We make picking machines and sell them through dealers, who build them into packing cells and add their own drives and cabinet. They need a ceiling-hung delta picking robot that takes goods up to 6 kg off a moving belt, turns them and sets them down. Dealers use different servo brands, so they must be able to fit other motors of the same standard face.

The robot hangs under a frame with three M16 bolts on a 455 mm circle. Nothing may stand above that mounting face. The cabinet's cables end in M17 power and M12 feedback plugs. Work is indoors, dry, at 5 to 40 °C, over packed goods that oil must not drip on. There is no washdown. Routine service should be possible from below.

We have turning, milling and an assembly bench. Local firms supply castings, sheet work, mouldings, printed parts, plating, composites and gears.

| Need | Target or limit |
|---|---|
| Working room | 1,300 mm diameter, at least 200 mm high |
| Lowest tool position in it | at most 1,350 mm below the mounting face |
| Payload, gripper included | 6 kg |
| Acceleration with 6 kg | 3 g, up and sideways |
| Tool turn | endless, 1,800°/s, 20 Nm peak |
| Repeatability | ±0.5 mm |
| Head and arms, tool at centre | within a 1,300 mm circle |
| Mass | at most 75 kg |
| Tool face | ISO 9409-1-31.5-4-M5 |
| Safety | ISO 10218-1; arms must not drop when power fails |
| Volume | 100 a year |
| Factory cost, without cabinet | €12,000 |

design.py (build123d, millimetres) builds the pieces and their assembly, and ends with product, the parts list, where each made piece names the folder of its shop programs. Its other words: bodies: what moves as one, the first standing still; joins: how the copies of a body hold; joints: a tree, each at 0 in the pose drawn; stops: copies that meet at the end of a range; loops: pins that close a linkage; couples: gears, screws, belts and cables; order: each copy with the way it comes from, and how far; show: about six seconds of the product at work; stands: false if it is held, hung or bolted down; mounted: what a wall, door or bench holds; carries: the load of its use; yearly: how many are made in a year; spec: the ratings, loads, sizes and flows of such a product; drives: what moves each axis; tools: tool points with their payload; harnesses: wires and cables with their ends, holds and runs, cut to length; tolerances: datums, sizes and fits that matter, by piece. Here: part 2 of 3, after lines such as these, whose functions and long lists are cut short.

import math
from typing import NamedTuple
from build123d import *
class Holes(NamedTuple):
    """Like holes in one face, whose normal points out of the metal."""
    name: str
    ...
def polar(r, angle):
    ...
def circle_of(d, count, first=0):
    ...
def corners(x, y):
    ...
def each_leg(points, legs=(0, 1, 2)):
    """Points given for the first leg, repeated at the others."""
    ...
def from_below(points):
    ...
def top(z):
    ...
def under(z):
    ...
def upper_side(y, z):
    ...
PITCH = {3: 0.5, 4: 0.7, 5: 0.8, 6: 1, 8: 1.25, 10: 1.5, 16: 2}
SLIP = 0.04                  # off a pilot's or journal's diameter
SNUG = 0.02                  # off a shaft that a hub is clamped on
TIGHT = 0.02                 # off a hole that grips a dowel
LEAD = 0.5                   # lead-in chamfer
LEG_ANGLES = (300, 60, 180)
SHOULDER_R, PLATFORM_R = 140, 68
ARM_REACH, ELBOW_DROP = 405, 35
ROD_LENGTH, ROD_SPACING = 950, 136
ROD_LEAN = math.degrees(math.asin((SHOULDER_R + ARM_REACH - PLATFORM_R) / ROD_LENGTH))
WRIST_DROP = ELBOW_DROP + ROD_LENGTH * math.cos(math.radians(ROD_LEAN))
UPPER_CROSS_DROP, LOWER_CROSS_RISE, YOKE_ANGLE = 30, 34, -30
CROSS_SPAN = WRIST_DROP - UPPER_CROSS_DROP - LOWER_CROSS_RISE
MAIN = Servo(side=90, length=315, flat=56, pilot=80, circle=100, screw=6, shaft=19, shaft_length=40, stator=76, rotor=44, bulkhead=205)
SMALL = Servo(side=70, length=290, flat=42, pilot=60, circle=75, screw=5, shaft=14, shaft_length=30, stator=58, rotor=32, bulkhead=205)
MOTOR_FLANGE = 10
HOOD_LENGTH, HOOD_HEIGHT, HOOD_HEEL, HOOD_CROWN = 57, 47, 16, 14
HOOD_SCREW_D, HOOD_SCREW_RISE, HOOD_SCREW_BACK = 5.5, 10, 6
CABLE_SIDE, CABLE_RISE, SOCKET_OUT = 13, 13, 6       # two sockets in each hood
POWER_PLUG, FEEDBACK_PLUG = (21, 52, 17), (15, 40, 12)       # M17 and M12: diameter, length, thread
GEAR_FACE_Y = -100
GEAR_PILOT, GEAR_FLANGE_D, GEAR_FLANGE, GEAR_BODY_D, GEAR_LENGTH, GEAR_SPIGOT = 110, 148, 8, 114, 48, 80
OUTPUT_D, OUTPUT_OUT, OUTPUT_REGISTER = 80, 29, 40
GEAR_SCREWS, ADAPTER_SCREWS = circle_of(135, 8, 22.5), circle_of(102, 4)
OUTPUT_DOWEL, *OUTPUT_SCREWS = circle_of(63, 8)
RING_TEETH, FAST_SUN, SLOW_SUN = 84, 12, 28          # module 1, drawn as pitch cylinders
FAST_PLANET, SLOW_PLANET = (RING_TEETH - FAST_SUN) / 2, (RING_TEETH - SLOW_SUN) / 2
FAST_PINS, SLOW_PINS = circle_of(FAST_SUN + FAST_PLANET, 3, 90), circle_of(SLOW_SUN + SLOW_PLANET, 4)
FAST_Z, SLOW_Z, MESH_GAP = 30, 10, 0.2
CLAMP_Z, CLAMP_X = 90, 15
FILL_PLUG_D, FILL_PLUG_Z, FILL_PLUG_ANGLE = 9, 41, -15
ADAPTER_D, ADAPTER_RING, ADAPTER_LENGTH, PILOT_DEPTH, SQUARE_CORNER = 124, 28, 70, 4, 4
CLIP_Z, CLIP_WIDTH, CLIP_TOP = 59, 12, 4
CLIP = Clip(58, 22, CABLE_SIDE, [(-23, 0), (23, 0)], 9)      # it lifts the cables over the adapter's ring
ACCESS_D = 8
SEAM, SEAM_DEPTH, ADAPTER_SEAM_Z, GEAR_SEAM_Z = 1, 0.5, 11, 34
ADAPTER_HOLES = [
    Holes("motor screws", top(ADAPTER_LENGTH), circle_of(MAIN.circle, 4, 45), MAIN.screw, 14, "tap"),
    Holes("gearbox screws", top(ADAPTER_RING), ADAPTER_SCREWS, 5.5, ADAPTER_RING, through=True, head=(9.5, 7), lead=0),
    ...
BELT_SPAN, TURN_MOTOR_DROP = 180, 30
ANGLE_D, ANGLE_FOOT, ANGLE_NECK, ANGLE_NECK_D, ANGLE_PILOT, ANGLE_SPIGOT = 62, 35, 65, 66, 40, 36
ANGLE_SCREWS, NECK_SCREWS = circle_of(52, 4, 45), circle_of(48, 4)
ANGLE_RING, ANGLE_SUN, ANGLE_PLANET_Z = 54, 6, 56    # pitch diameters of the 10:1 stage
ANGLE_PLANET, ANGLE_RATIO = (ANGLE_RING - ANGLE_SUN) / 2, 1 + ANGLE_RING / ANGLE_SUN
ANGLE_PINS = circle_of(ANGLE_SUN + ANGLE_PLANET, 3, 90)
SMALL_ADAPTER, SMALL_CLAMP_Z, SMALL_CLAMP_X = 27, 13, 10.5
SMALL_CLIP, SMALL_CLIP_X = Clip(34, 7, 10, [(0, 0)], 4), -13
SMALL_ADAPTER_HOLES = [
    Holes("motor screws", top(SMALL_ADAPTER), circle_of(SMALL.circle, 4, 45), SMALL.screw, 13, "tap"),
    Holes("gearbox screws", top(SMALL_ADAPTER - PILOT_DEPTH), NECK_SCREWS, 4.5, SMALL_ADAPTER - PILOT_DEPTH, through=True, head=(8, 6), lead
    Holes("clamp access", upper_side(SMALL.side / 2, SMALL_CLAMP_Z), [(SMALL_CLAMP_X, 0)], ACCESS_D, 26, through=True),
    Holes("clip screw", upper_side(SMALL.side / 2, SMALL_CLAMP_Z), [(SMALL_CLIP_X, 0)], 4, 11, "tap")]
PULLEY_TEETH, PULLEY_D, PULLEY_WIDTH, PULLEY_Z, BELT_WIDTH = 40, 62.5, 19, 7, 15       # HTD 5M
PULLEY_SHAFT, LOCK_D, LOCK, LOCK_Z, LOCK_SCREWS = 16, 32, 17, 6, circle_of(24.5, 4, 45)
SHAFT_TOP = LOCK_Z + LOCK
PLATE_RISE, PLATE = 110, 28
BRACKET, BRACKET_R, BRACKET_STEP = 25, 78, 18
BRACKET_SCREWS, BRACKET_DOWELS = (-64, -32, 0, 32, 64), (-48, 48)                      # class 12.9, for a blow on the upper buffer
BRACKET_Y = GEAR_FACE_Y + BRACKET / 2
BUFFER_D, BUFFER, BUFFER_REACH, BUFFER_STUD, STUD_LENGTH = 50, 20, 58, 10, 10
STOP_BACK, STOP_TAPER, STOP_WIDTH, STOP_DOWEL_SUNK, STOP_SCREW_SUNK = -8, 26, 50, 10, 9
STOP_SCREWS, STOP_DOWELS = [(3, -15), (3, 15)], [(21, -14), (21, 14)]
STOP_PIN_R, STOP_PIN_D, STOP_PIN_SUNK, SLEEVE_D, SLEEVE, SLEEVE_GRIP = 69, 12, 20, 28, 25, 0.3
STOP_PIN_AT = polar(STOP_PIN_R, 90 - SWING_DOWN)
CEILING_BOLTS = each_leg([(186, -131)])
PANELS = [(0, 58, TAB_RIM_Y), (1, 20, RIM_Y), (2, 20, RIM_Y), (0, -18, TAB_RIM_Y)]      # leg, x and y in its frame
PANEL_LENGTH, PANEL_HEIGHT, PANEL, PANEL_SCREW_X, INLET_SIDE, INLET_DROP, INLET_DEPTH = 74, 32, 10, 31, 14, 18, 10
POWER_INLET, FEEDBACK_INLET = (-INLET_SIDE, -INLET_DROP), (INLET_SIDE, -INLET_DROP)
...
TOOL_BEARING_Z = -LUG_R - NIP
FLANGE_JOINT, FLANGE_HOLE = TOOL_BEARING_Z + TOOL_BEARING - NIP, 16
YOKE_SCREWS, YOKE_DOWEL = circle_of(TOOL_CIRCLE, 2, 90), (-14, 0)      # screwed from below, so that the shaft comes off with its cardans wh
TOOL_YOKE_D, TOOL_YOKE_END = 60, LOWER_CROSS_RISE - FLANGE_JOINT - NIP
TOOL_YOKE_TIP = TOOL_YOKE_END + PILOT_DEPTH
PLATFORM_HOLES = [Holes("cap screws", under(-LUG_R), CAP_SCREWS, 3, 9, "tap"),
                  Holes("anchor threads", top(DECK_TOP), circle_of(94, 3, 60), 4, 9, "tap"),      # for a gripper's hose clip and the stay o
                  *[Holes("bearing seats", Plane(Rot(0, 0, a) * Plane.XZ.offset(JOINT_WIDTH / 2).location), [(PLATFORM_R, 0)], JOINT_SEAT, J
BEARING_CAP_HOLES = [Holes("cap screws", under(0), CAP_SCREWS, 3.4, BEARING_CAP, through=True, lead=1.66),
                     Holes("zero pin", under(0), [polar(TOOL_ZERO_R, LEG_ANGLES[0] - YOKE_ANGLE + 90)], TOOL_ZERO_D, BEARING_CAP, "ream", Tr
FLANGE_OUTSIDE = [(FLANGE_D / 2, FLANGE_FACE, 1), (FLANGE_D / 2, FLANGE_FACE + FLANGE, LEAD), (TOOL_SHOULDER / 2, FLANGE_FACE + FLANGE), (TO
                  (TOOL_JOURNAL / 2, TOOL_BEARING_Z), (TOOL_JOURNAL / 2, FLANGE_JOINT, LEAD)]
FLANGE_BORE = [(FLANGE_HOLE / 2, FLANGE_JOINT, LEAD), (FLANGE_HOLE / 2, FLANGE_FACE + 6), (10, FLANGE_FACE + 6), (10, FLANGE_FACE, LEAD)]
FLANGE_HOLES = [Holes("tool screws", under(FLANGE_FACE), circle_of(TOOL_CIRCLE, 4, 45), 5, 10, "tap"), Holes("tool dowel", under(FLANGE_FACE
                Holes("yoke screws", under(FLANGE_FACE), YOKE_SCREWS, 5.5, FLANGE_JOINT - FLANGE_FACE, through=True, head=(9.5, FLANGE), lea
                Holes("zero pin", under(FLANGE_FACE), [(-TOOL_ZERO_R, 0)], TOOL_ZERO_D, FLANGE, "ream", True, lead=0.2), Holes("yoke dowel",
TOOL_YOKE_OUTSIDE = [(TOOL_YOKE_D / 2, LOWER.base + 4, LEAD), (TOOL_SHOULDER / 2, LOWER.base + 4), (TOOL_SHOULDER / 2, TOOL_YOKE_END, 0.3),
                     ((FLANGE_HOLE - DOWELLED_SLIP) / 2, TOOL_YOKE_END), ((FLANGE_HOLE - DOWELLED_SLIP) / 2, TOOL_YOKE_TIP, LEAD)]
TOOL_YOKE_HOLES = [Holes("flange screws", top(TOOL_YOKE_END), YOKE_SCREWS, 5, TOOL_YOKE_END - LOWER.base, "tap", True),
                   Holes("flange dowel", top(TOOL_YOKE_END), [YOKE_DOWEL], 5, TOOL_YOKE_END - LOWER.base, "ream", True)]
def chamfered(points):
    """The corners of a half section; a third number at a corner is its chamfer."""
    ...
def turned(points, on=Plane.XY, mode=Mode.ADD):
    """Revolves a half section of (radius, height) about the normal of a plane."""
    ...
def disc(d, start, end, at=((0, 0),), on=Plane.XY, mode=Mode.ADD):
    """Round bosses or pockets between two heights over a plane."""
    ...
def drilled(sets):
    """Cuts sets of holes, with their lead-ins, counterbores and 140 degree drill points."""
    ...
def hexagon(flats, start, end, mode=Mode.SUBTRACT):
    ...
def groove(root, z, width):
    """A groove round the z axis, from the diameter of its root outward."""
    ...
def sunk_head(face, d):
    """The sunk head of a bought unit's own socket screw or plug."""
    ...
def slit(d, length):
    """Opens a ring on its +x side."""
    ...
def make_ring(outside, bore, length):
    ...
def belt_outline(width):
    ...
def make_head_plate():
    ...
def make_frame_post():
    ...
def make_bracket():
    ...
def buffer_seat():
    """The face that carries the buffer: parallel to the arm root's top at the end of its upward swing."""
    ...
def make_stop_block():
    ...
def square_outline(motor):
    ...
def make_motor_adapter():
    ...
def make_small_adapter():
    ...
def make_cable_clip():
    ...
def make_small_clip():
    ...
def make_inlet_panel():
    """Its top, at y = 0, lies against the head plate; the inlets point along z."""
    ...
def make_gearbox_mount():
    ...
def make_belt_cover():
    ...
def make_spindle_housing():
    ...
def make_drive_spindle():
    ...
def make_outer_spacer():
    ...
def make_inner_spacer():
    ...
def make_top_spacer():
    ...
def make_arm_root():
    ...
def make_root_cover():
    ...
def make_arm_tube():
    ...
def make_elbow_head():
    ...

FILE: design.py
def make_joint_shaft():
    with BuildPart() as shaft:
        r, end, (off, long) = JOINT_SHAFT / 2, JOINT_SHAFT_LENGTH / 2, SHAFT_LEAD
        turned([(0, -end), (r - off, -end), (r, long - end), (r, end - long), (r - off, end), (0, end)], Plane.XY.rotated((0, 0, 90)))
        drilled(JOINT_SHAFT_HOLES)
    return shaft.part


def fork_outline():
    with BuildSketch() as outline:
        Circle(FORK_R)
        Rectangle(FORK_FOOT, 2 * FORK_R, align=(Align.MAX, Align.CENTER))
    return outline.sketch


def fork_web():
    """What stays between the cheeks: its 45 degree flanks let the rod swing sideways."""
    with BuildSketch() as web:
        with Locations((-FORK_THROAT, 0)):
            Rectangle(FORK_FOOT - FORK_THROAT, 2 * FORK_R, align=(Align.MAX, Align.CENTER))
        chamfer(web.vertices().group_by(Axis.X)[-1], FORK_R - FORK_FLAT / 2)
    return web.sketch


def make_fork():
    with BuildPart() as fork:
        extrude(fork_outline(), FORK_WIDTH / 2, both=True)
        Box(4 * FORK_FOOT, 4 * FORK_R, FORK_GAP, mode=Mode.SUBTRACT)
        extrude(fork_web(), FORK_GAP / 2, both=True)
        drilled(FORK_HOLES)
    return fork.part


def make_rod_end():
    with BuildPart() as end:
        with BuildSketch(Plane.XZ):
            with BuildLine():
                CenterArc((0, 0), EYE_R, -90, 90 + EYE_TAPER)
                Polyline(*chamfered([*ROD_END_SHANK, (0, ROD_END + ROD_LAP), (0, -EYE_R)]))
            make_face()
        revolve(axis=Axis.Z)
        with Locations(*[(s * (EYE_WIDTH + EYE_R) / 2, 0, 0) for s in (-1, 1)]):
            Box(EYE_R, 3 * EYE_R, 3 * EYE_R, mode=Mode.SUBTRACT)
        drilled(ROD_END_HOLES)
    return end.part


def make_rod_tube():
    return make_ring(ROD_D, ROD_D - 2 * ROD_WALL, ROD_LENGTH - 2 * ROD_END)


# ---------------------------------------------------------------- Telescope

def cheek_outline(size):
    with BuildSketch(Plane.YZ) as outline:
        Circle(size.radius)
        Rectangle(2 * size.radius, size.base, align=(Align.CENTER, Align.MIN))
    return outline.sketch


def cheek_holes(size):
    return [Holes("bush seats", Plane.YZ.offset(size.inner + CHEEK), [(0, 0)], BUSH_D, 2 * (size.inner + CHEEK), "ream", True)]


def cheeks(size):
    """A yoke's two cheeks: the cross lies at the origin, the pins along x, the base toward +z."""
    for x in (size.inner, -size.inner - CHEEK):
        extrude(Pos(x, 0, 0) * cheek_outline(size), CHEEK, dir=(1, 0, 0))
    drilled(cheek_holes(size))
    drilled([Holes("bush mouth", side.offset(-size.inner), [(0, 0)], BUSH_D, CHEEK, "ream", True, lead=BUSH_BEND) for side in (Plane.ZY, Plane.YZ)])


def yoke_slit():
    with BuildSketch(top(UPPER.base)) as slot:
        with Locations((0, YOKE_HINGE)):
            SlotOverall(DRIVE_YOKE_D, YOKE_SLIT, rotation=90)
    return slot.sketch


def make_drive_yoke():
    with BuildPart() as yoke:
        end = UPPER.base + DRIVE_YOKE
        turned([(SPINDLE_D / 2, UPPER.base), (DRIVE_YOKE_D / 2, UPPER.base), (DRIVE_YOKE_D / 2, end, 6), (SPINDLE_D / 2, end, LEAD)])
        extrude(yoke_slit(), DRIVE_YOKE, mode=Mode.SUBTRACT)
        cheeks(UPPER)
        drilled(DRIVE_YOKE_HOLES)
    return yoke.part


def holder_outline():
    with BuildSketch() as outline:
        Rectangle(2 * (UPPER.inner + CHEEK), 2 * UPPER.radius)
        Rectangle(2 * BARS[0][0], 2 * BARS[0][1] + 8)
        with Locations(*BARS):
            Circle(HOLDER_LOBE / 2)
        fillet(outline.vertices().filter_by(lambda v: abs(v.X) < UPPER.inner + CHEEK - 1), 5.5)
    return outline.sketch


def make_bar_yoke():
    with BuildPart() as yoke:
        extrude(Pos(0, 0, UPPER.base) * holder_outline(), HOLDER)
        cheeks(UPPER)
        drilled(HOLDER_HOLES + GLUE_PORTS)
    return yoke.part


def make_tube_yoke():
    with BuildPart() as yoke:
        turned([(0, LOWER.base), (TUBE_D / 2, LOWER.base), *CAP_OUTSIDE, *CAP_BORE])
        cheeks(LOWER)
    return yoke.part


def make_tool_yoke():
    with BuildPart() as yoke:
        turned([(0, LOWER.base), (TOOL_YOKE_D / 2, LOWER.base), *TOOL_YOKE_OUTSIDE, (0, TOOL_YOKE_TIP)])
        cheeks(LOWER)
        drilled(TOOL_YOKE_HOLES)
    return yoke.part


def cross_arm(size):
    return size.inner - BUSH_FLANGE - 0.05


def cross_outline(size):
    with BuildSketch() as outline:
        arm = cross_arm(size)
        Rectangle(2 * arm, 2 * arm)
        with Locations(*corners(arm, arm)):
            Circle(arm - CROSS / 2, mode=Mode.SUBTRACT)
    return outline.sketch


def cross_holes(size):
    """Opposite pins share one reamed hole, which keeps them in line; it has a lead-in at each end. Its grip (m6 in H6, 0.017 to 0.035 tight) keeps them in."""
    arm = cross_arm(size)
    return [Holes("pin seats", Plane(Rot(0, 0, a) * Plane.YZ.offset(arm).location), [(0, 0)], PIN_D - TIGHT, 2 * arm, "ream", True) for a in range(0, 360, 90)]


def make_cross(size):
    with BuildPart() as cross:
        extrude(cross_outline(size), CROSS / 2, both=True)
        drilled(cross_holes(size))
    return cross.part


def make_upper_cross():
    return make_cross(UPPER)


def make_lower_cross():
    return make_cross(LOWER)


def make_guide_bar():
    return make_ring(BAR_D - SNUG, BAR_D - 2 * BAR_WALL, BAR_LENGTH)      # h8, near its mean size


def make_bar_plug():
    with BuildPart() as plug:
        turned([(0, -PLUG_FLANGE), *PLUG_OUTSIDE, (0, PLUG_LAP)])
        drilled(PLUG_HOLES)
    return plug.part


def make_guide_piston():
    with BuildPart() as piston:
        turned([(0, 0), *PISTON_OUTSIDE, (0, PISTON)])
        drilled(PISTON_HOLES)
    return piston.part


def make_piston_ring():
    with BuildPart() as ring:
        turned(RING_OUTSIDE + RING_BORE)
        slit(TUBE_BORE, RING_LENGTH)
    return ring.part


def guide_notches():
    with BuildSketch(top(CUP_TOP)) as notches:
        for screw in map(Vector, GUIDE_SCREWS):
            SlotCenterPoint(screw + screw.normalized() * NOTCH_WIDTH / 2, screw, NOTCH_WIDTH)
    return notches.sketch


def make_guide_head():
    with BuildPart() as head:
        turned([(0, 0), *GUIDE_OUTSIDE, *GUIDE_BORE])
        extrude(guide_notches(), -NOTCH, mode=Mode.SUBTRACT)
        drilled(GUIDE_HOLES)
    return head.part


def make_slide_bush():
    with BuildPart() as bush:
        turned(SLIDE_OUTSIDE + SLIDE_BORE)
        groove(GARTER_ROOT, GARTER_Z, GARTER_GROOVE)
        slit(SLIDE_D, SLIDE_END)
    return bush.part


def make_collar():
    with BuildPart() as collar:
        turned(COLLAR_OUTSIDE + COLLAR_SEAT + COLLAR_SOCKET)
        drilled(COLLAR_HOLES)
    return collar.part


def make_outer_tube():
    return make_ring(TUBE_D, TUBE_BORE, TUBE_END - TUBE_START)


# ---------------------------------------------------------------- Platform

def platform_outline():
    with BuildSketch() as outline:
        tip, wide, gap = PLATFORM_R + LUG_R + 1, JOINT_WIDTH / 2, LUG_GAP / 2
        Polygon(*each_leg([(DECK_WAIST, -wide), (tip, -wide), (tip, -gap), (DECK_R, -gap), (DECK_R, gap), (tip, gap), (tip, wide), (DECK_WAIST, wide)]), align=None)
        fillet(outline.vertices().filter_by(lambda v: math.hypot(v.X, v.Y) < tip), 6.5)
    return outline.sketch


def lug_outline():
    with BuildSketch(Plane.XZ) as outline:
        with Locations((PLATFORM_R, 0)):
            Circle(LUG_R)
            Rectangle(LUG_R, 2 * LUG_R, align=(Align.MAX, Align.CENTER))
        chamfer(outline.vertices().group_by(Axis.X)[0].sort_by(Axis.Y)[-1], LUG_CHAMFER)
    return outline.sketch


def make_platform():
    with BuildPart() as platform:
        with BuildSketch(top(-LUG_R)):
            add(platform_outline())
            RegularPolygon(PLATFORM_R, 3, major_radius=False, rotation=60, mode=Mode.INTERSECT)
        extrude(amount=LUG_R + DECK_TOP)
        for angle in (0, 120, 240):
            for y in (-JOINT_WIDTH / 2, LUG_GAP / 2):
                extrude(Rot(0, 0, angle) * Pos(0, y, 0) * lug_outline(), (JOINT_WIDTH - LUG_GAP) / 2, dir=polar(1, angle + 90))
        disc(TOOL_LIP, -LUG_R, DECK_TOP, mode=Mode.SUBTRACT)
        drilled([Holes("bearing seat", under(-LUG_R), [(0, 0)], TOOL_SEAT, TOOL_BEARING - NIP, "bore"), *PLATFORM_HOLES])
    return platform.part


def make_bearing_cap():
    with BuildPart() as cap:
        turned([(TOOL_LIP / 2, 0), (BEARING_CAP_D / 2, 0, 1.5), (BEARING_CAP_D / 2, BEARING_CAP), (TOOL_LIP / 2, BEARING_CAP)])
        drilled(BEARING_CAP_HOLES)
    return cap.part


def make_tool_flange():
    with BuildPart() as flange:
        turned(FLANGE_OUTSIDE + FLANGE_BORE)
        drilled(FLANGE_HOLES)
    return flange.part


# ---------------------------------------------------------------- Bought motors: z from the face rearward, y up

def make_motor_housing(m):
    with BuildPart() as housing:
        half, hood = m.side / 2, m.length - HOOD_LENGTH
        extrude(square_outline(m), MOTOR_FLANGE)
        with BuildSketch(top(MOTOR_FLANGE)):
            Rectangle(m.side, m.side)
            with Locations(*corners(m.flat / 2 + half, m.flat / 2 + half)):
                RectangleRounded(m.side, m.side, m.side / 8, mode=Mode.SUBTRACT)
        extrude(amount=m.length - MOTOR_FLANGE)
        with BuildSketch(Plane.YZ):
            Polygon((half, hood), (half + HOOD_HEIGHT, hood), (half + HOOD_HEIGHT, hood + HOOD_CROWN), (half + HOOD_HEEL, m.length), (half, m.length), align=None)
        extrude(amount=m.flat / 2, both=True)
        for x, d in ((CABLE_SIDE, POWER_PLUG[2]), (-CABLE_SIDE, FEEDBACK_PLUG[2])):
            disc(d, hood - SOCKET_OUT, hood, [(x, half + CABLE_RISE)])
        for s in (-1, 1):
            sunk_head(Plane((s * m.flat / 2, half + HOOD_SCREW_RISE, hood + HOOD_SCREW_BACK), z_dir=(s, 0, 0)), HOOD_SCREW_D)
        turned([(0, -3), ((m.pilot - SLIP) / 2, -3, LEAD), ((m.pilot - SLIP) / 2, 0), (0, 0)])
        bore, seat, neck = m.stator / 2, 21, 10.5
        turned([(0, -3), (neck, -3), (neck, 4), (seat, 4), (seat, 18), (bore, 18), (bore, m.bulkhead), (seat, m.bulkhead), (seat, m.bulkhead + 12), (18, m.bulkhead + 12),
                (18, m.bulkhead + 15), (bore, m.bulkhead + 15), (bore, m.length - 4), (0, m.length - 4)], mode=Mode.SUBTRACT)
        disc(m.screw + 0.6, 0, MOTOR_FLANGE, circle_of(m.circle, 4, 45), mode=Mode.SUBTRACT)
    return housing.part


def make_stator(m):
    """A laminated stack with the winding heads at its ends."""
    with BuildPart() as stator:
        out, gap, end = m.stator / 2, m.rotor / 2 + 0.6, m.bulkhead - 20
        turned([(gap + 2, 24, 2), (out - 3, 24, 2), (out - 3, 38), (out, 38), (out, end), (out - 3, end), (out - 3, end + 14, 2), (gap + 2, end + 14, 2), (gap + 2, end), (gap, end), (gap, 38), (gap + 2, 38)])
    return stator.part


def make_thermal_protector():
    """A PTC thermistor that is potted on the rear winding head."""
    with BuildPart() as protector:
        with BuildSketch():
            SlotOverall(10, 3)
        extrude(amount=2)
    return protector.part


def make_rotor(m):
    with BuildPart() as rotor:
        journal, end, tail = (20 - SLIP) / 2, m.bulkhead - 20, m.length - 22
        turned([(0, -m.shaft_length), (m.shaft / 2, -m.shaft_length, 1), (m.shaft / 2, -2), (journal, -2), (journal, 16), (13, 16), (13, 38), (m.rotor / 2, 38), (m.rotor / 2, end), (13, end),
                (13, m.bulkhead - 0.1), (journal, m.bulkhead - 0.1), (journal, tail - 26), (5, tail - 26), (5, tail), (0, tail)])
    return rotor.part


def make_brake():
    """The magnet body and the sprung armature plate, as one solid ring."""
    with BuildPart() as brake:
        turned([(12, 0), (34, 0), (34, 6), (MAIN.stator / 2, 6), (MAIN.stator / 2, 34), (12, 34)])
    return brake.part


def make_encoder(m):
    with BuildPart() as encoder:
        turned([(5.05, 0), (m.stator / 2, 0), (m.stator / 2, 2), (24, 2), (24, 28), (21, 28), (21, 24), (5.05, 24)])
    return encoder.part


def make_encoder_board():
    with BuildPart() as board:
        disc(48, 0, 1.6)
        with Locations((0, 0, 2.2)):
            Box(10, 10, 1.2)
        with Locations((0, 16, 4.1)):
            Box(16, 5, 5)
    return board.part

# ---------------------------------------------------------------- Bought gearboxes

def make_gearbox_housing():
    with BuildPart() as housing:
        pilot, spigot, ring = (GEAR_PILOT - SLIP) / 2, (GEAR_SPIGOT - SLIP) / 2, RING_TEETH / 2
        turned([(50, -22), (pilot, -22, 1), (pilot, 0), (GEAR_FLANGE_D / 2, 0), (GEAR_FLANGE_D / 2, GEAR_FLANGE, 1), (60, GEAR_FLANGE), (60, 22, 1.5), (GEAR_BODY_D / 2, 22),
                (GEAR_BODY_D / 2, GEAR_LENGTH), (spigot, GEAR_LENGTH), (spigot, GEAR_LENGTH + 3, LEAD), (14, GEAR_LENGTH + 3), (14, 47), (16, 47), (16, 38.2), (ring, 38.2), (ring, 9.5),
                (50, 9.5), (50, -1), (47, -1), (47, -3), (50, -3)])
        groove(GEAR_BODY_D - 2 * SEAM_DEPTH, GEAR_SEAM_Z, SEAM)
        sunk_head(Plane((*polar(GEAR_BODY_D / 2, FILL_PLUG_ANGLE), FILL_PLUG_Z), z_dir=(*polar(1, FILL_PLUG_ANGLE), 0)), FILL_PLUG_D)
        disc(5.5, 0, GEAR_FLANGE, GEAR_SCREWS, mode=Mode.SUBTRACT)
        disc(5, GEAR_LENGTH - 12, GEAR_LENGTH, ADAPTER_SCREWS, mode=Mode.SUBTRACT)
    return housing.part


def make_gearbox_output():
    with BuildPart() as output:
        r, face = (OUTPUT_D - SLIP) / 2, -OUTPUT_OUT
        turned([(0, face + 6), (OUTPUT_REGISTER / 2, face + 6), (OUTPUT_REGISTER / 2, face, LEAD), (r, face, LEAD), (r, SLOW_Z - 0.1), (0, SLOW_Z - 0.1)])
        disc(10 - SLIP, 0, SLOW_Z + 14, SLOW_PINS)
        disc(6, face, face + 13, OUTPUT_SCREWS, mode=Mode.SUBTRACT)
        disc(6, face, face + 8, [OUTPUT_DOWEL], mode=Mode.SUBTRACT)
    return output.part


def make_shaft_seal():
    """A radial shaft seal 80 x 100 x 7, with its lip as it stands free."""
    with BuildPart() as seal:
        r = OUTPUT_D / 2
        turned([(r + 1, 0), (50, 0), (50, 7), (48, 7), (48, 2), (r + 3, 2), (r + 3, 6), (r + 1, 6), (r - 0.15, 5), (r - 0.15, 4.4), (r + 1, 2)])
    return seal.part


def make_gearbox_carrier():
    """The first stage's carrier, with the second stage's sun."""
    with BuildPart() as carrier:
        disc(SLOW_SUN - MESH_GAP, SLOW_Z, SLOW_Z + 15)
        disc(66, SLOW_Z + 14.2, FAST_Z - 0.1)
        disc(10 - SLIP, FAST_Z - 1, FAST_Z + 8, FAST_PINS)
    return carrier.part


def clamp_hub(motor, outside, screw, x, z):
    """A slit hub on the motor's shaft, drawn shut by a screw across the slit."""
    disc(outside, z - 7, z + 7)
    disc(motor.shaft, z - 18, z + 7, mode=Mode.SUBTRACT)
    with Locations((outside / 2, 0, z - 3)):
        Box(outside, 1.5, 20, mode=Mode.SUBTRACT)
    for d, start, end in ((screw, -outside, 0), (screw + 0.4, 0, 4), (1.8 * screw, 4, outside)):
        disc(d, start, end, [(x, 0)], upper_side(0, z), Mode.SUBTRACT)


def make_gearbox_input():
    with BuildPart() as shaft:
        sun, journal = (FAST_SUN - MESH_GAP) / 2, (20 - SLIP) / 2
        turned([(0, FAST_Z), (sun, FAST_Z), (sun, 38.4), (12, 38.4), (12, 39.9), (journal, 39.9), (journal, 47.1), (12, 47.1), (12, CLAMP_Z), (0, CLAMP_Z)])
        clamp_hub(MAIN, 44, 5, CLAMP_X, CLAMP_Z)
    return shaft.part


def make_angle_housing():
    """Its origin is where the input and output axes cross."""
    with BuildPart() as housing:
        disc(ANGLE_D, -ANGLE_FOOT, ANGLE_TOP)
        fillet(housing.edges().sort_by(Axis.Z)[0], 7)
        disc(ANGLE_PILOT - SLIP, ANGLE_TOP, ANGLE_TOP + 3)
        spigot = (ANGLE_SPIGOT - SLIP) / 2
        turned([(0, 0), (26, 0), (26, 32), (ANGLE_NECK_D / 2, 36), (ANGLE_NECK_D / 2, ANGLE_NECK), (spigot, ANGLE_NECK), (spigot, ANGLE_NECK + 3, LEAD), (0, ANGLE_NECK + 3)], Plane.XZ)
        ring = ANGLE_RING / 2
        turned([(0, -26), (25, -26), (25, 30), (21, 30), (21, ANGLE_PLANET_Z - 0.2), (ring, ANGLE_PLANET_Z - 0.2), (ring, 84), (21, 84), (21, 124), (10.2, 124), (10.2, ANGLE_TOP + 3), (0, ANGLE_TOP + 3)], mode=Mode.SUBTRACT)
        turned([(0, 0), (21, 0), (21, 50), (12, 50), (12, ANGLE_NECK + 3), (0, ANGLE_NECK + 3)], Plane.XZ, Mode.SUBTRACT)
        disc(5, ANGLE_TOP - 12, ANGLE_TOP, ANGLE_SCREWS, mode=Mode.SUBTRACT)
        disc(4, ANGLE_NECK - 11, ANGLE_NECK, NECK_SCREWS, Plane.XZ, Mode.SUBTRACT)
    return housing.part


def bevel_gear():
    """The pitch cone of a mitre gear with its apex at the origin, and its hub."""
    return [(0, 12), (12 - MESH_GAP, 12), (19 - MESH_GAP, 19), (13, 24)]


def make_angle_input():
    with BuildPart() as shaft:
        journal, hub = (20 - SLIP) / 2, ANGLE_NECK + SMALL_CLAMP_Z
        turned([*bevel_gear(), (13, 37.9), (journal, 37.9), (journal, 50.1), (11, 50.1), (11, hub), (0, hub)])
        clamp_hub(SMALL, 33, 4, SMALL_CLAMP_X, hub)
    return shaft.part


def make_angle_bevel():
    """The driven mitre gear, with the planetary stage's sun."""
    with BuildPart() as shaft:
        journal, sun = (20 - SLIP) / 2, (ANGLE_SUN - MESH_GAP) / 2
        turned([*bevel_gear(), (13, 33.9), (journal, 33.9), (journal, 46.1), (12, 46.1), (12, 52), (sun, 52), (sun, ANGLE_PLANET_Z + 14), (0, ANGLE_PLANET_Z + 14)])
    return shaft.part


def make_angle_output():
    with BuildPart() as shaft:
        plate, journal, seat, start = ANGLE_TOP + MOUNT, (20 - SLIP) / 2, (PULLEY_SHAFT - SNUG) / 2, ANGLE_PLANET_Z + 14.1
        turned([(0, start), (24, start), (24, 82), (13, 82), (13, 87.9), (journal, 87.9), (journal, 100.1), (13, 100.1), (13, 111.9), (journal, 111.9), (journal, plate + LOCK_Z),
                (seat, plate + LOCK_Z), (seat, plate + SHAFT_TOP, LEAD), (0, plate + SHAFT_TOP)])
        disc(10 - SLIP, ANGLE_PLANET_Z - 1, start, ANGLE_PINS)
        disc(11.5, ANGLE_PLANET_Z - 1.2, ANGLE_PLANET_Z - 0.1, ANGLE_PINS)
    return shaft.part


# ---------------------------------------------------------------- Standard parts

def make_pulley():
    with BuildPart() as pulley:
        with BuildSketch():
            Circle(PULLEY_D / 2)
            with PolarLocations(PULLEY_D / 2 - 0.55, PULLEY_TEETH):
                Circle(1.6, mode=Mode.SUBTRACT)
        extrude(amount=PULLEY_WIDTH)
        for z in (0, PULLEY_WIDTH - 1.5):
            disc(PULLEY_D + 7.5, z, z + 1.5)
        disc(LOCK_D, 0, PULLEY_WIDTH, mode=Mode.SUBTRACT)
    return pulley.part


def make_belt():
    with BuildPart() as belt:
        with BuildSketch():
            add(belt_outline(PULLEY_D + 3.4))
            add(belt_outline(PULLEY_D), mode=Mode.SUBTRACT)
            with Locations((0, -BELT_SPAN / 2)), GridLocations(PULLEY_D - 1.1, 5, 2, 28):
                Circle(1.5)      # teeth on the free spans only
        extrude(amount=BELT_WIDTH)
    return belt.part


def make_locking_bush():
    """Four M4 screws draw two slit cones together, which grip shaft and hub."""
    with BuildPart() as bush:
        bore = (PULLEY_SHAFT - SNUG) / 2
        turned([(bore, 0, 0.3), (LOCK_D / 2, 0, LEAD), (LOCK_D / 2, LOCK), (bore, LOCK)])      # the cones are drawn as one ring
        with Locations(*[(x, y, LOCK) for x, y in LOCK_SCREWS]):
            add(make_cap_screw(4, 14))
        Box(LOCK_D, 1, 3 * LOCK, align=(Align.MIN, Align.CENTER, Align.CENTER), mode=Mode.SUBTRACT)
    return bush.part


def make_locknut():
    with BuildPart() as nut:
        turned([(SPINDLE_D / 2, 0), (NUT_FACE_D / 2, 0), (NUT_D / 2, 1.7), (NUT_D / 2, NUT, LEAD), (SPINDLE_D / 2, NUT)])
        with PolarLocations(NUT_D / 2, 4):
            Box(4, 4, 3 * NUT, mode=Mode.SUBTRACT)
    return nut.part


def make_dog_screw():
    with BuildPart() as screw:
        dog = (DOG_D - SLIP) / 2
        turned([(0, 0), (dog, 0, 0.2), (dog, 3), (3, 3, LEAD), (3, DOG_LENGTH, LEAD), (0, DOG_LENGTH)])
        hexagon(3, DOG_LENGTH - 3.5, DOG_LENGTH)
    return screw.part


def make_garter():
    with BuildPart() as ring:
        Torus((GARTER_ROOT + SLIDE_D) / 4, GARTER_CORD / 2)
    return ring.part


def make_cap_screw(d, length):
    head, key = {4: (7, 3), 5: (8.5, 4), 6: (10, 5), 8: (13, 6), 10: (16, 8), 16: (24, 14)}[d]
    with BuildPart() as screw:
        turned([(0, -length), (d / 2, -length, d / 10), (d / 2, 0), (head / 2, 0), (head / 2, d, d / 10), (0, d)])
        hexagon(key, 0.45 * d, d)
    return screw.part


def make_countersunk_screw(d, length):
    with BuildPart() as screw:
        turned([(0, -length), (d / 2, -length, d / 10), (d / 2, -0.62 * d), (1.12 * d, 0), (0, 0)])
        hexagon({3: 2, 5: 3}[d], -0.44 * d, 0)
    return screw.part


def make_button_screw(d, length):
    with BuildPart() as screw:
        turned([(0, -length), (d / 2, -length, d / 10), (d / 2, 0), (0.95 * d, 0), (0.95 * d, 0.1 * d), (0.75 * d, 0.38 * d), (0.4 * d, 0.55 * d), (0, 0.55 * d)])
        hexagon({3: 2, 4: 2.5}[d], 0.22 * d, 0.55 * d)
    return screw.part


def make_pivot_screw():
    with BuildPart() as screw:
        r, end = PIVOT_D / 2, -PIVOT_SHOULDER - PIVOT_THREAD
        turned([(0, end), (3, end, LEAD), (3, -PIVOT_SHOULDER), (r, -PIVOT_SHOULDER, 0.2), (r, 0), (6.5, 0), (6.5, 5.5, 1), (0, 5.5)])
        hexagon(4, 2.5, 5.5)
    return screw.part


def make_dowel(d, length):
    with BuildPart() as dowel:
        turned([(0, 0), (d / 2, 0, d / 10), (d / 2, length, d / 10), (0, length)])
    return dowel.part


def make_pull_dowel():
    """The M5 hole in its outer end takes a puller."""
    with BuildPart() as dowel:
        add(make_dowel(PIN_D, PIN_LENGTH))
        drilled([Holes("puller", top(PIN_LENGTH), [(0, 0)], 5, 8, "tap", lead=0.2)])
    return dowel.part


def make_flanged_ring(bore, outside, length, flange_d, flange):
    """A flanged bush or outer ring: the flange lies below z = 0."""
    with BuildPart() as ring:
        turned([(bore / 2, -flange), (flange_d / 2, -flange), (flange_d / 2, 0), (outside / 2, 0), (outside / 2, length - flange, 0.3), (bore / 2, length - flange)])
    return ring.part


def make_wrapped_bush(pin, length):
    with BuildPart() as bush:
        outside = BUSH_D + BUSH_OVERSIZE
        add(make_flanged_ring(pin + BUSH_PLAY, outside, length, BUSH_FLANGE_D, BUSH_FLANGE))
        fillet(bush.edges().filter_by(GeomType.CIRCLE).sort_by_distance((outside / 2, 0, 0))[0], BUSH_BEND)
    return bush.part


def make_joint_outer_ring():
    with BuildPart() as ring:
        add(make_flanged_ring(JOINT_INNER + RACE_GAP, JOINT_RING, JOINT_BEARING, JOINT_FLANGE_D, JOINT_LIP))
        with Locations((0, 0, JOINT_BEARING / 2 - JOINT_LIP)):
            Cylinder((BALL_ROW_D + RACE_GAP) / 2, BALL_ROW + RACE_GAP, mode=Mode.SUBTRACT)
    return ring.part


def make_joint_inner_ring():
    with BuildPart() as ring:
        disc(JOINT_INNER, 0, JOINT_BEARING)
        with Locations((0, 0, JOINT_BEARING / 2)):
            Cylinder(BALL_ROW_D / 2, BALL_ROW)      # the row of balls
        disc(JOINT_SHAFT, 0, JOINT_BEARING, mode=Mode.SUBTRACT)
    return ring.part


def make_buffer(d, length, stud):
    with BuildPart() as buffer:
        turned([(0, -STUD_LENGTH), (stud / 2, -STUD_LENGTH, LEAD), (stud / 2, 0), (d / 2, 0), (d / 2, length, 1), (0, length)])
    return buffer.part


def make_access_plug():
    with BuildPart() as plug:
        shank = (ACCESS_D + 0.16) / 2      # its ribs are drawn as a plain shank
        turned([(0, -4), (shank, -4, LEAD), (shank, 0), (5.5, 0), (5.5, 1.2, LEAD), (0, 1.2)])
    return plug.part


def make_plug(d, length, socket):
    """A straight round plug: its coupling nut screws on the socket, and the cable leaves at -z."""
    with BuildPart() as plug:
        r = d / 2
        turned([(0, -length), (r - 3, -length), (r - 1, 12 - length), (r - 1, -10), (r, -10, LEAD), (r, SOCKET_OUT - 1, LEAD), (socket / 2, SOCKET_OUT - 1), (socket / 2, 0), (0, 0)])
    return plug.part


def make_inlet(thread, flats, shell):
    with BuildPart() as inlet:
        disc(thread, -INLET_DEPTH, 0)
        hexagon(flats, 0, 5, Mode.ADD)
        disc(shell, 5, 18)
        disc(shell - 3, 9, 18, mode=Mode.SUBTRACT)
    return inlet.part


# ---------------------------------------------------------------- Places

FLIP = Rot(180, 0, 0)
SHOULDER_Z = WRIST_DROP - FLANGE_FACE
LEGS = [Pos(0, 0, SHOULDER_Z) * Rot(0, 0, angle) for angle in LEG_ANGLES]
HEAD = LEGS[0] * Pos(0, 0, PLATE_RISE)
SHOULDERS = [leg * Pos(SHOULDER_R, 0, 0) for leg in LEGS]
GEARBOXES = [s * Pos(0, GEAR_FACE_Y, 0) * Rot(90, 0, 0) for s in SHOULDERS]
ADAPTERS = [g * Pos(0, 0, GEAR_LENGTH) for g in GEARBOXES]
MOTORS = [a * Pos(0, 0, ADAPTER_LENGTH) for a in ADAPTERS]
ANGLE_BOX = LEGS[0] * Pos(0, -BELT_SPAN, -TURN_MOTOR_DROP)
ANGLE_INPUT = ANGLE_BOX * Rot(90, 0, 0)
TURN_ADAPTER = ANGLE_INPUT * Pos(0, 0, ANGLE_NECK)
TURN_MOTOR = TURN_ADAPTER * Pos(0, 0, SMALL_ADAPTER)
CLIPS = [*[a * Pos(0, MAIN.side / 2 + CLIP.rise, CLIP_Z) for a in ADAPTERS], TURN_ADAPTER * Pos(SMALL_CLIP_X, SMALL.side / 2 + SMALL_CLIP.rise, SMALL_CLAMP_Z)]
SOCKETS = [motor * Pos(0, m.side / 2 + CABLE_RISE, m.length - HOOD_LENGTH - SOCKET_OUT) for motor, m in zip([*MOTORS, TURN_MOTOR], [MAIN, MAIN, MAIN, SMALL])]
INLETS = [LEGS[leg] * Pos(x, y, PLATE_RISE) * Rot(90, 0, 0) for leg, x, y in PANELS]
SPINDLE = Pos(HEAD.position) * Rot(0, 0, YOKE_ANGLE + 90)
BELT_SHAFTS = [SPINDLE, HEAD * Pos(0, -BELT_SPAN, 0)]
# At an elbow or wrist x lies along the pivot screws, y along the cross shaft and z up the rods.
ELBOWS = [s * Pos(ARM_REACH, 0, -ELBOW_DROP) * Rot(0, ROD_LEAN, 0) for s in SHOULDERS]
WRISTS = [leg * Pos(PLATFORM_R, 0, -WRIST_DROP) * Rot(0, ROD_LEAN, 0) for leg in LEGS]
EYES = [j * Pos(0, s * ROD_SPACING / 2, 0) * way for joints, way in ((ELBOWS, FLIP), (WRISTS, Pos())) for j in joints for s in (-1, 1)]
FORKS = [j * Plane((0, s * ROD_SPACING / 2, 0), x_dir=(0, s, 0), z_dir=(1, 0, 0)).location for j in ELBOWS + WRISTS for s in (-1, 1)]
JOINT_BEARINGS = [j * Pos(0, s * JOINT_WIDTH / 2, 0) * Rot(90 * s, 0, 0) for j in ELBOWS + WRISTS for s in (-1, 1)]
PLATFORM = LEGS[0] * Pos(0, 0, -WRIST_DROP)
TOOL = Pos(PLATFORM.position) * Rot(0, 0, YOKE_ANGLE + 90)
UPPER_CROSS = Pos(0, 0, SHOULDER_Z - UPPER_CROSS_DROP) * Rot(0, 0, YOKE_ANGLE)
LOWER_CROSS = UPPER_CROSS * Pos(0, 0, -CROSS_SPAN)
# The two yokes of the telescope lie in one plane, so that the cardans' speed errors cancel.
YOKES = [UPPER_CROSS * Rot(0, 0, 90), UPPER_CROSS * FLIP, LOWER_CROSS, LOWER_CROSS * Rot(0, 0, 90) * FLIP]
CHEEKS = [y * Rot(0, 90 * s, 0) * Pos(0, 0, size.inner) for y, size in zip(YOKES, (UPPER, UPPER, LOWER, LOWER)) for s in (-1, 1)]


def placed(piece, frames, z=0, at=((0, 0),)):
    """A copy at each point and height of each frame."""
    return [frame * Pos(x, y, height) * piece for frame in frames for height in (z if isinstance(z, tuple) else (z,)) for x, y in at]


if __name__ == "__main__":
    unit_bearing, encoder_board = make_ring(42, 20, 12), make_encoder_board()
    spindle_bearings = (LOWER_BEARING_Z, NUT_Z - SPINDLE_BEARING)
    assembly = Compound(children=[
        HEAD * make_head_plate(),  # Head plate-1
        *placed(make_frame_post(), [HEAD], PLATE, CEILING_BOLTS),  # Frame post
        *placed(make_cap_screw(16, 60), [HEAD * FLIP], 0, from_below(CEILING_BOLTS)),  # Post screw
        *placed(make_bracket(), GEARBOXES),  # Bracket
        *placed(make_dowel(8, 24), SHOULDERS, PLATE_RISE - 12, [(x, BRACKET_Y) for x in BRACKET_DOWELS]),  # Bracket dowel
        *placed(make_cap_screw(10, 35), SHOULDERS, PLATE_RISE + PLATE - 11, [(x, BRACKET_Y) for x in BRACKET_SCREWS]),  # Bracket screw
        *placed(make_stop_block(), SHOULDERS),  # Stop block
        *placed(make_cap_screw(8, 35), SHOULDERS, PLATE_RISE + PLATE - STOP_SCREW_SUNK, STOP_SCREWS),  # Stop screw
        *placed(make_dowel(8, 24), SHOULDERS, PLATE_RISE - STOP_DOWEL_SUNK, STOP_DOWELS),  # Stop dowel
        *placed(make_buffer(BUFFER_D, BUFFER, BUFFER_STUD), [s * buffer_seat().location for s in SHOULDERS]),  # Buffer
        *placed(make_dowel(STOP_PIN_D, STOP_PIN_SUNK + SLEEVE), GEARBOXES, -BRACKET - SLEEVE, [STOP_PIN_AT]),  # Stop pin
        *placed(make_ring(SLEEVE_D, STOP_PIN_D - SLEEVE_GRIP, SLEEVE), GEARBOXES, -BRACKET - SLEEVE, [STOP_PIN_AT]),  # Lower buffer
        *placed(make_gearbox_housing(), GEARBOXES),  # Gearbox housing
        *placed(make_gearbox_output(), GEARBOXES),  # Gearbox output
        *placed(make_shaft_seal(), GEARBOXES, -21),  # Gearbox seal
        *placed(make_ring(100, OUTPUT_D, 10), GEARBOXES, (-13, -1)),  # Output bearing
        *placed(make_ring(SLOW_PLANET - MESH_GAP, 10, 14), GEARBOXES, SLOW_Z, SLOW_PINS),  # Slow planet
        *placed(make_gearbox_carrier(), GEARBOXES),  # Gearbox carrier
        *placed(make_ring(FAST_PLANET - MESH_GAP, 10, 8), GEARBOXES, FAST_Z, FAST_PINS),  # Fast planet
        *placed(make_ring(32, 20, 7), GEARBOXES, 40),  # Input bearing
        *placed(make_gearbox_input(), GEARBOXES),  # Gearbox input
        *placed(make_cap_screw(5, 16), [g * upper_side(4, CLAMP_Z).location for g in GEARBOXES], 0, [(CLAMP_X, 0)]),  # Clamp screw
        *placed(make_cap_screw(5, 20), GEARBOXES, GEAR_FLANGE, GEAR_SCREWS),  # Gearbox screw
        *placed(make_motor_adapter(), ADAPTERS),  # Motor adapter
        *placed(make_cap_screw(5, 30), ADAPTERS, ADAPTER_RING - 7, ADAPTER_SCREWS),  # Adapter screw
        *placed(make_access_plug(), [a * ADAPTER_HOLES[2].face.location for a in ADAPTERS], 0, [(CLAMP_X, 0)]),  # Access plug
        *placed(make_motor_housing(MAIN), MOTORS),  # Motor housing
        *placed(make_stator(MAIN), MOTORS),  # Motor stator
        *placed(make_thermal_protector(), MOTORS, MAIN.bulkhead - 6, [(0, (MAIN.stator + MAIN.rotor) / 4)]),  # Thermal protector
        *placed(make_rotor(MAIN), MOTORS),  # Motor rotor
        *placed(unit_bearing, MOTORS, (4, MAIN.bulkhead)),  # Motor bearing
        *placed(make_ring(64, 20 - SLIP, 4), MOTORS, MAIN.bulkhead + 15.2),  # Brake disc
        *placed(make_brake(), MOTORS, MAIN.bulkhead + 19.4),  # Brake magnet
        *placed(make_encoder(MAIN), MOTORS, MAIN.length - 46),  # Motor encoder
        *placed(encoder_board, MOTORS, MAIN.length - 18),  # Encoder board
        *placed(make_cap_screw(6, 20), MOTORS, MOTOR_FLANGE, circle_of(MAIN.circle, 4, 45)),  # Motor screw
        *placed(make_cable_clip(), CLIPS[:3]),  # Cable clip
        *placed(make_cap_screw(4, 25), [c * upper_side(CLIP_TOP, 0).location for c in CLIPS[:3]], -CLIP.sunk, CLIP.screws),  # Clip screw
        CLIPS[3] * make_small_clip(),  # Small clip-1
        CLIPS[3] * upper_side(CLIP_TOP - SMALL_CLIP.sunk, 0).location * make_cap_screw(4, 16),  # Small clip screw-1
        *placed(make_plug(*POWER_PLUG), SOCKETS, 0, [(CABLE_SIDE, 0)]),  # Power plug
        *placed(make_plug(*FEEDBACK_PLUG), SOCKETS, 0, [(-CABLE_SIDE, 0)]),  # Feedback plug
        *placed(make_inlet_panel(), INLETS),  # Inlet panel
        *placed(make_cap_screw(5, 45), [i * PANEL_FOOT.location for i in INLETS], 0, PANEL_HOLES[2].at),  # Panel screw
        *placed(make_inlet(20, 22, 17), INLETS, PANEL / 2, [POWER_INLET]),  # Power inlet
        *placed(make_inlet(16, 18, 12), INLETS, PANEL / 2, [FEEDBACK_INLET]),  # Feedback inlet
        *placed(make_ring(14, 6.1, 1.3), [HEAD * FLIP], 0, from_below(EARTH)),  # Earth washer
        *placed(make_cap_screw(6, 12), [HEAD * FLIP], 1.3, from_below(EARTH)),  # Earth screw
        ANGLE_BOX * make_angle_housing(),  # Angle housing-1
        ANGLE_INPUT * make_angle_input(),  # Angle input-1
        ANGLE_BOX * make_angle_bevel(),  # Angle bevel-1
        *placed(make_ring(ANGLE_PLANET - MESH_GAP, 10, 14), [ANGLE_BOX], ANGLE_PLANET_Z, ANGLE_PINS),  # Angle planet
        ANGLE_BOX * make_angle_output(),  # Angle output-1
        *placed(unit_bearing, [ANGLE_INPUT], 38),  # Angle bearing
        *placed(unit_bearing, [ANGLE_BOX], (34, 88, 112)),  # Angle bearing
        TURN_ADAPTER * upper_side(4, SMALL_CLAMP_Z).location * Pos(SMALL_CLAMP_X, 0) * make_cap_screw(4, 12),  # Small clamp screw-1
        TURN_ADAPTER * make_small_adapter(),  # Small adapter-1
        *placed(make_cap_screw(4, 25), [TURN_ADAPTER], SMALL_ADAPTER - PILOT_DEPTH - 6, NECK_SCREWS),  # Neck screw
        *placed(make_access_plug(), [TURN_ADAPTER * SMALL_ADAPTER_HOLES[2].face.location], 0, [(SMALL_CLAMP_X, 0)]),  # Access plug
        *placed(make_access_plug(), [a * ADAPTER_HOLES[4].face.location for a in ADAPTERS], 0, [(-CLAMP_X, 0)]),  # Access plug
        TURN_MOTOR * make_motor_housing(SMALL),  # Turn motor housing-1
        TURN_MOTOR * make_stator(SMALL),  # Turn motor stator-1
        TURN_MOTOR * Pos(0, (SMALL.stator + SMALL.rotor) / 4, SMALL.bulkhead - 6) * make_thermal_protector(),  # Turn thermal protector-1
        TURN_MOTOR * make_rotor(SMALL),  # Turn motor rotor-1
        *placed(unit_bearing, [TURN_MOTOR], (4, SMALL.bulkhead)),  # Turn motor bearing
        TURN_MOTOR * Pos(0, 0, SMALL.length - 46) * make_encoder(SMALL),  # Turn encoder-1
        TURN_MOTOR * Pos(0, 0, SMALL.length - 18) * encoder_board,  # Turn encoder board-1
        *placed(make_cap_screw(5, 20), [TURN_MOTOR], MOTOR_FLANGE, circle_of(SMALL.circle, 4, 45)),  # Turn motor screw
        ANGLE_BOX * Pos(0, 0, ANGLE_TOP) * make_gearbox_mount(),  # Gearbox mount-1
        *placed(make_countersunk_screw(5, 20), [ANGLE_BOX], ANGLE_TOP + MOUNT - 0.1, ANGLE_SCREWS),  # Angle screw
        *placed(make_ring(12, 6.4, MOUNT_WASHER), [HEAD * FLIP], MOUNT, from_below(MOUNT_SCREWS)),  # Mount washer
        *placed(make_cap_screw(6, 25), [HEAD * FLIP], MOUNT + MOUNT_WASHER, from_below(MOUNT_SCREWS)),  # Mount screw
        HEAD * make_spindle_housing(),  # Spindle housing-1
        *placed(make_cap_screw(6, 20), [HEAD * FLIP], HOUSING_FLANGE, HOUSING_SCREWS),  # Housing screw
        SPINDLE * make_drive_spindle(),  # Drive spindle-1
        *placed(make_ring(SPINDLE_SEAT, 27.1, SPINDLE_BEARING), [SPINDLE], spindle_bearings),  # Spindle outer ring
        *placed(make_ring(27, SPINDLE_D, SPINDLE_BEARING), [SPINDLE], spindle_bearings),  # Spindle inner ring
        SPINDLE * Pos(0, 0, LOWER_BEARING_Z + SPINDLE_BEARING) * make_outer_spacer(),  # Outer spacer-1
        SPINDLE * Pos(0, 0, LOWER_BEARING_Z + SPINDLE_BEARING) * make_inner_spacer(),  # Inner spacer-1
        SPINDLE * Pos(0, 0, NUT_Z) * make_top_spacer(),  # Top spacer-1
        SPINDLE * Pos(0, 0, NUT_Z) * make_locknut(),  # Spindle nut-1
        *placed(make_locking_bush(), BELT_SHAFTS, LOCK_Z),  # Locking bush
        *placed(make_pulley(), BELT_SHAFTS, PULLEY_Z),  # Pulley
        HEAD * Pos(0, 0, PULLEY_Z + (PULLEY_WIDTH - BELT_WIDTH) / 2) * make_belt(),  # Belt-1
        HEAD * Pos(0, 0, PLATE) * make_belt_cover(),  # Belt cover-1
        *placed(make_button_screw(4, 10), [HEAD], PLATE + COVER, COVER_SCREWS),  # Cover screw
        *placed(make_arm_root(), SHOULDERS),  # Arm root
        *placed(make_dowel(6, 20), GEARBOXES, -OUTPUT_OUT - 12, [OUTPUT_DOWEL]),  # Root dowel
        *placed(make_cap_screw(6, 25), [g * FLIP for g in GEARBOXES], OUTPUT_OUT + ROOT_FLOOR, OUTPUT_SCREWS),  # Root screw
        *placed(make_root_cover(), [s * ROOT_SIDE.location for s in SHOULDERS]),  # Root cover
        *placed(make_button_screw(3, 8), [s * ROOT_SIDE.location for s in SHOULDERS], ROOT_COVER, ROOT_COVER_SCREWS),  # Root cover screw
        *placed(make_arm_tube(), [s * Rot(0, 90, 0) for s in SHOULDERS], ARM_START),  # Arm tube
        *placed(make_elbow_head(), SHOULDERS, -ELBOW_DROP, [(ARM_REACH, 0)]),  # Elbow head
        *placed(make_joint_outer_ring(), JOINT_BEARINGS),  # Joint outer ring
        *placed(make_joint_inner_ring(), JOINT_BEARINGS, -JOINT_LIP),  # Joint inner ring
        *placed(make_joint_shaft(), [j * Rot(90, 0, 0) for j in ELBOWS + WRISTS]),  # Joint shaft
        *placed(make_ring(SHIM_D, JOINT_SHAFT + 0.1, SHIM), JOINT_BEARINGS, -JOINT_LIP - SHIM),  # Joint shim
        *placed(make_fork(), FORKS),  # Fork
        *placed(make_dowel(4, 35), FORKS, -35 / 2, [(-FORK_DOWEL, 0)]),  # Fork dowel
        *placed(make_pivot_screw(), FORKS, FORK_WIDTH / 2),  # Pivot screw
        *placed(make_rod_end(), EYES),  # Rod end
        *placed(make_wrapped_bush(PIVOT_D, EYE_BUSH), [e * Rot(0, a, 0) for e in EYES for a in (90, -90)], -EYE_WIDTH / 2),  # Eye bush
        *placed(make_rod_tube(), EYES[6:], ROD_END),  # Rod tube
        YOKES[0] * make_drive_yoke(),  # Drive yoke-1
        *placed(make_cap_screw(6, 25), [YOKES[0] * Plane.YZ.location], PINCH_SEAT, PINCH_SCREWS),  # Pinch screw
        YOKES[0] * Plane.YZ.location * Pos(0, PINCH_Z, SPINDLE_D / 2 - DOG_SUNK) * make_dog_screw(),  # Dog screw-1
        YOKES[1] * make_bar_yoke(),  # Bar yoke-1
        YOKES[1] * Pos(0, 0, SHUT_BUFFER_SEAT) * make_buffer(END_BUFFER_D, SHUT_BUFFER, END_STUD),  # Yoke buffer-1
        YOKES[2] * make_tube_yoke(),  # Tube yoke-1
        YOKES[3] * make_tool_yoke(),  # Tool yoke-1
        UPPER_CROSS * make_upper_cross(),  # Upper cross-1
        LOWER_CROSS * make_lower_cross(),  # Lower cross-1
        *placed(make_wrapped_bush(PIN_D, CARDAN_BUSH), CHEEKS),  # Cardan bush
        *placed(make_pull_dowel(), CHEEKS, CHEEK - PIN_LENGTH),  # Cardan pin
        *placed(make_guide_bar(), [LOWER_CROSS], PISTON_TOP + PLUG_FLANGE, BARS),  # Guide bar
        *placed(make_bar_plug(), [LOWER_CROSS], PISTON_TOP + PLUG_FLANGE, BARS),  # Bar plug
        LOWER_CROSS * Pos(0, 0, PISTON_TOP - PISTON) * make_guide_piston(),  # Guide piston-1
        LOWER_CROSS * Pos(0, 0, PISTON_TOP - PISTON + PISTON_RIM) * make_piston_ring(),  # Piston ring-1
        LOWER_CROSS * Pos(0, 0, PISTON_TOP) * make_buffer(END_BUFFER_D, OPEN_BUFFER, END_STUD),  # Piston buffer-1
        *placed(make_cap_screw(8, 25), [LOWER_CROSS * FLIP], PISTON - PISTON_TOP, BARS),  # Piston screw
        LOWER_CROSS * Pos(0, 0, GUIDE_START) * make_guide_head(),  # Guide head-1
        *placed(make_slide_bush(), [LOWER_CROSS * Rot(0, 0, a) for a in range(45, 360, 90)], GUIDE_START, [(BAR_CIRCLE / 2, 0)]),  # Slide bush
        *placed(make_garter(), [LOWER_CROSS], GUIDE_START + GARTER_Z, BARS),  # Bush O-ring
        *placed(make_cap_screw(4, 12), [LOWER_CROSS], GUIDE_END - NOTCH, GUIDE_SCREWS),  # Guide screw
        LOWER_CROSS * Pos(0, 0, COLLAR_START) * make_collar(),  # Collar-1
        LOWER_CROSS * Pos(0, 0, TUBE_START) * make_outer_tube(),  # Outer tube-1
        PLATFORM * make_platform(),  # Platform-1
        TOOL * Pos(0, 0, TOOL_BEARING_Z) * make_ring(TOOL_SEAT, 51.6, TOOL_BEARING),  # Tool outer ring-1
        TOOL * Pos(0, 0, TOOL_BEARING_Z) * make_ring(51.5, TOOL_JOURNAL, TOOL_BEARING),  # Tool inner ring-1

        PLATFORM * Pos(0, 0, -LUG_R - NIP - BEARING_CAP) * make_bearing_cap(),  # Bearing cap-1
        *placed(make_countersunk_screw(3, 10), [PLATFORM * FLIP], LUG_R + NIP + BEARING_CAP, CAP_SCREWS),  # Cap screw
        TOOL * make_tool_flange(),  # Tool flange-1
        TOOL * Pos(*YOKE_DOWEL, FLANGE_JOINT - 8) * make_dowel(5, 16),  # Yoke dowel-1
        *placed(make_cap_screw(5, 25), [TOOL * FLIP], -FLANGE_FACE - FLANGE, YOKE_SCREWS),  # Yoke screw
    ])


# ---------------------------------------------------------------- Product

def point(frame, x=0, y=0, z=0):
    return list((frame * Pos(x, y, z)).position)


def way(frame, x=0, y=0, z=0):
    return list((frame * Pos(x, y, z)).position - frame.position)


def copies(name, count, group=0):
    """The copies of a piece in one of its like groups."""
    return [f"{name}-{group * count + k + 1}" for k in range(count)]


def made(name, material, finish):
    return {name: {"folder": name.lower().replace(" ", "_"), "material": material, "finish": finish}}


def unit(name, parts):
    """The parts of one bought unit: finish, grams and, where screws go in, threads."""
    return {part: {"bought": name, "finish": finish, "grams": grams, **({"threads": threads} if threads else {})} for part, (finish, grams, *threads) in parts.items()}


def thread(d, start, end, male=False, pitch=0):
    return {"male": male, "d": d, "pitch": pitch or PITCH[d], "from": start, "to": end}


def socket_threads(m):
    y, z = m.side / 2 + CABLE_RISE, m.length - HOOD_LENGTH
    return [thread(d, [x, y, z], [x, y, z - SOCKET_OUT], True, 1) for x, d in ((CABLE_SIDE, POWER_PLUG[2]), (-CABLE_SIDE, FEEDBACK_PLUG[2]))]


def held(sets, size):
    """Holes whose fit needs a band of its own."""
    return {"features": [{"at": point(h.face.location, x, y, -2), "d": h.d, "size": size} for h in sets for x, y in h.at]}


def hinge(name, on, moves, frame, axis, **more):
    return {"name": name, "type": "hinge", "on": on, "moves": moves, "at": point(frame), "axis": way(frame, *axis), **more}


def loop(first, second, frame, axis):
    return {"between": [first, second], "at": point(frame), "axis": way(frame, *axis)}


def geared(follows, drive, ratio, *between):
    return {"follows": follows, "drive": drive, "ratio": ratio, "between": list(between), "unit": True}


def put(names, side=None, travel=50):
    return {"put": [names] if isinstance(names, str) else names, **({"from": side, "travel": travel} if side else {})}


def led(name, *moves):
    return {"put": [name], "path": list(moves)}


def group(name, *steps):
    return {"group": name, "steps": list(steps)}


def reach(x, y, drop, turn, seconds):
    move, arm = {"tool turn": turn}, math.hypot(ARM_REACH, ELBOW_DROP)
    for n, angle in enumerate(LEG_ANGLES, 1):
        out, side = polar(math.hypot(x, y), math.degrees(math.atan2(y, x)) - angle)
        out += PLATFORM_R - SHOULDER_R
        span = math.hypot(out, drop)
        opening = math.acos((arm ** 2 + span ** 2 + side ** 2 - ROD_LENGTH ** 2) / (2 * arm * span))
        move[f"shoulder {n}"] = round(math.degrees(math.atan2(drop, out) - opening - math.atan2(ELBOW_DROP, ARM_REACH)), 1)
    return {"move": move, "seconds": seconds}


X, Y, UP, DOWN = [1, 0, 0], [0, 1, 0], [0, 0, 1], [0, 0, -1]
MOTOR_BLACK, CARBON = "#2c2d30 paint", "#232325 plastic"
pieces = {}
for name in ("Head plate", "Bracket", "Stop block", "Motor adapter", "Small adapter", "Gearbox mount", "Spindle housing", "Outer spacer", "Top spacer", "Arm root", "Elbow head",
             "Inlet panel", "Bar plug", "Guide piston", "Guide head", "Collar", "Bearing cap", "Frame post"):
    pieces |= made(name, "aluminium 6061-T6", "aluminium")
for name in ("Fork", "Rod end", "Drive yoke", "Bar yoke", "Tube yoke", "Tool yoke", "Platform", "Tool flange"):
    pieces |= made(name, "aluminium 7075-T6", "aluminium")
for name in ("Drive spindle", "Inner spacer", "Upper cross", "Lower cross"):
    pieces |= made(name, "stainless steel 303", "stainless steel")
for name in ("Cable clip", "Small clip", "Piston ring", "Slide bush"):
    pieces |= made(name, "acetal (POM)", "black plastic")
pieces["Drive spindle"]["threads"] = [thread(SPINDLE_D, [0, 0, LOCK_Z], [0, 0, NUT_Z + RELIEF / 2], True, NUT_PITCH)]
pieces |= made("Joint shaft", "stainless steel 420", "stainless steel")
for name in ("Belt cover", "Root cover"):
    pieces |= made(name, "aluminium 5052-H32", "aluminium")
# The tubes come cut to length. A rod buckles at 4.9 kN; it carries 1.1 kN at most, at the lower rim of the working room.
for name, size, grams in (("Rod tube", f"20 x 17 x {ROD_LENGTH - 2 * ROD_END}, pull-wound, 120 GPa lengthwise", 112),
                          ("Arm tube", f"75 x 71 x {ARM_TUBE}, roll-wrapped with 0 and 45 degree plies, 90 GPa lengthwise", 181),
                          ("Outer tube", f"90 x 86 H8 x {TUBE_END - TUBE_START}, roll-wrapped on a ground mandrel with 0 and 45 degree plies, 70 GPa lengthwise", 491)):
    pieces[name] = {"bought": f"carbon fibre epoxy tube {size}", "material": "carbon fibre", "finish": CARBON, "grams": grams}
pieces |= unit(f"hollow linear shaft 20 h8 x 2 x {BAR_LENGTH}, hard-anodised aluminium", {"Guide bar": ("aluminium", 174)})
pieces |= unit("AC servo motor, 90 mm frame, 400 V 1 kW 3.2 Nm, with 24 V brake and multi-turn encoder", {
    "Motor housing": (MOTOR_BLACK, 1100, *socket_threads(MAIN)), "Motor stator": ("copper", 1900), "Motor rotor": ("steel", 1150), "Motor bearing": ("steel", 65),
    "Brake disc": ("dark grey plastic", 40), "Brake magnet": ("blackened steel", 400), "Motor encoder": ("grey plastic", 70), "Encoder board": ("green plastic", 10),
    "Thermal protector": ("white plastic", 0.2)})
pieces |= unit("AC servo motor, 70 mm frame, 400 V 500 W 1.6 Nm, with multi-turn encoder", {
    "Turn motor housing": (MOTOR_BLACK, 700, *socket_threads(SMALL)), "Turn motor stator": ("copper", 1200), "Turn motor rotor": ("steel", 750), "Turn motor bearing": ("steel", 65),
    "Turn encoder": ("grey plastic", 60), "Turn encoder board": ("green plastic", 10), "Turn thermal protector": ("white plastic", 0.2)})
pieces |= unit("planetary gearbox with output flange, frame 110, two stages, 32:1, 3 arcmin", {
    "Gearbox housing": ("blackened steel", 1650, *[thread(5, [x, y, GEAR_LENGTH], [x, y, GEAR_LENGTH - 12]) for x, y in ADAPTER_SCREWS]),
    "Gearbox output": ("steel", 1200, *[thread(6, [x, y, -OUTPUT_OUT], [x, y, 13 - OUTPUT_OUT]) for x, y in OUTPUT_SCREWS]),
    "Gearbox input": ("steel", 240, thread(5, [CLAMP_X, -0.75, CLAMP_Z], [CLAMP_X, -15, CLAMP_Z])),
    "Gearbox carrier": ("steel", 220), "Slow planet": ("steel", 55), "Fast planet": ("steel", 55),
    "Output bearing": ("steel", 150), "Input bearing": ("steel", 18), "Gearbox seal": ("black rubber", 25)})
pieces |= unit("right-angle bevel and planetary gearbox, frame 60, 10:1, smooth shaft", {
    "Angle housing": ("aluminium", 850, *[thread(5, [x, y, ANGLE_TOP], [x, y, ANGLE_TOP - 12]) for x, y in ANGLE_SCREWS],
                      *[thread(4, [x, -ANGLE_NECK, z], [x, 11 - ANGLE_NECK, z]) for x, z in NECK_SCREWS]),
    "Angle input": ("steel", 230, thread(4, [SMALL_CLAMP_X, -0.75, ANGLE_NECK + SMALL_CLAMP_Z], [SMALL_CLAMP_X, -11, ANGLE_NECK + SMALL_CLAMP_Z])),
    "Angle output": ("steel", 380),
    "Angle bevel": ("steel", 160), "Angle planet": ("steel", 38), "Angle bearing": ("steel", 65)})
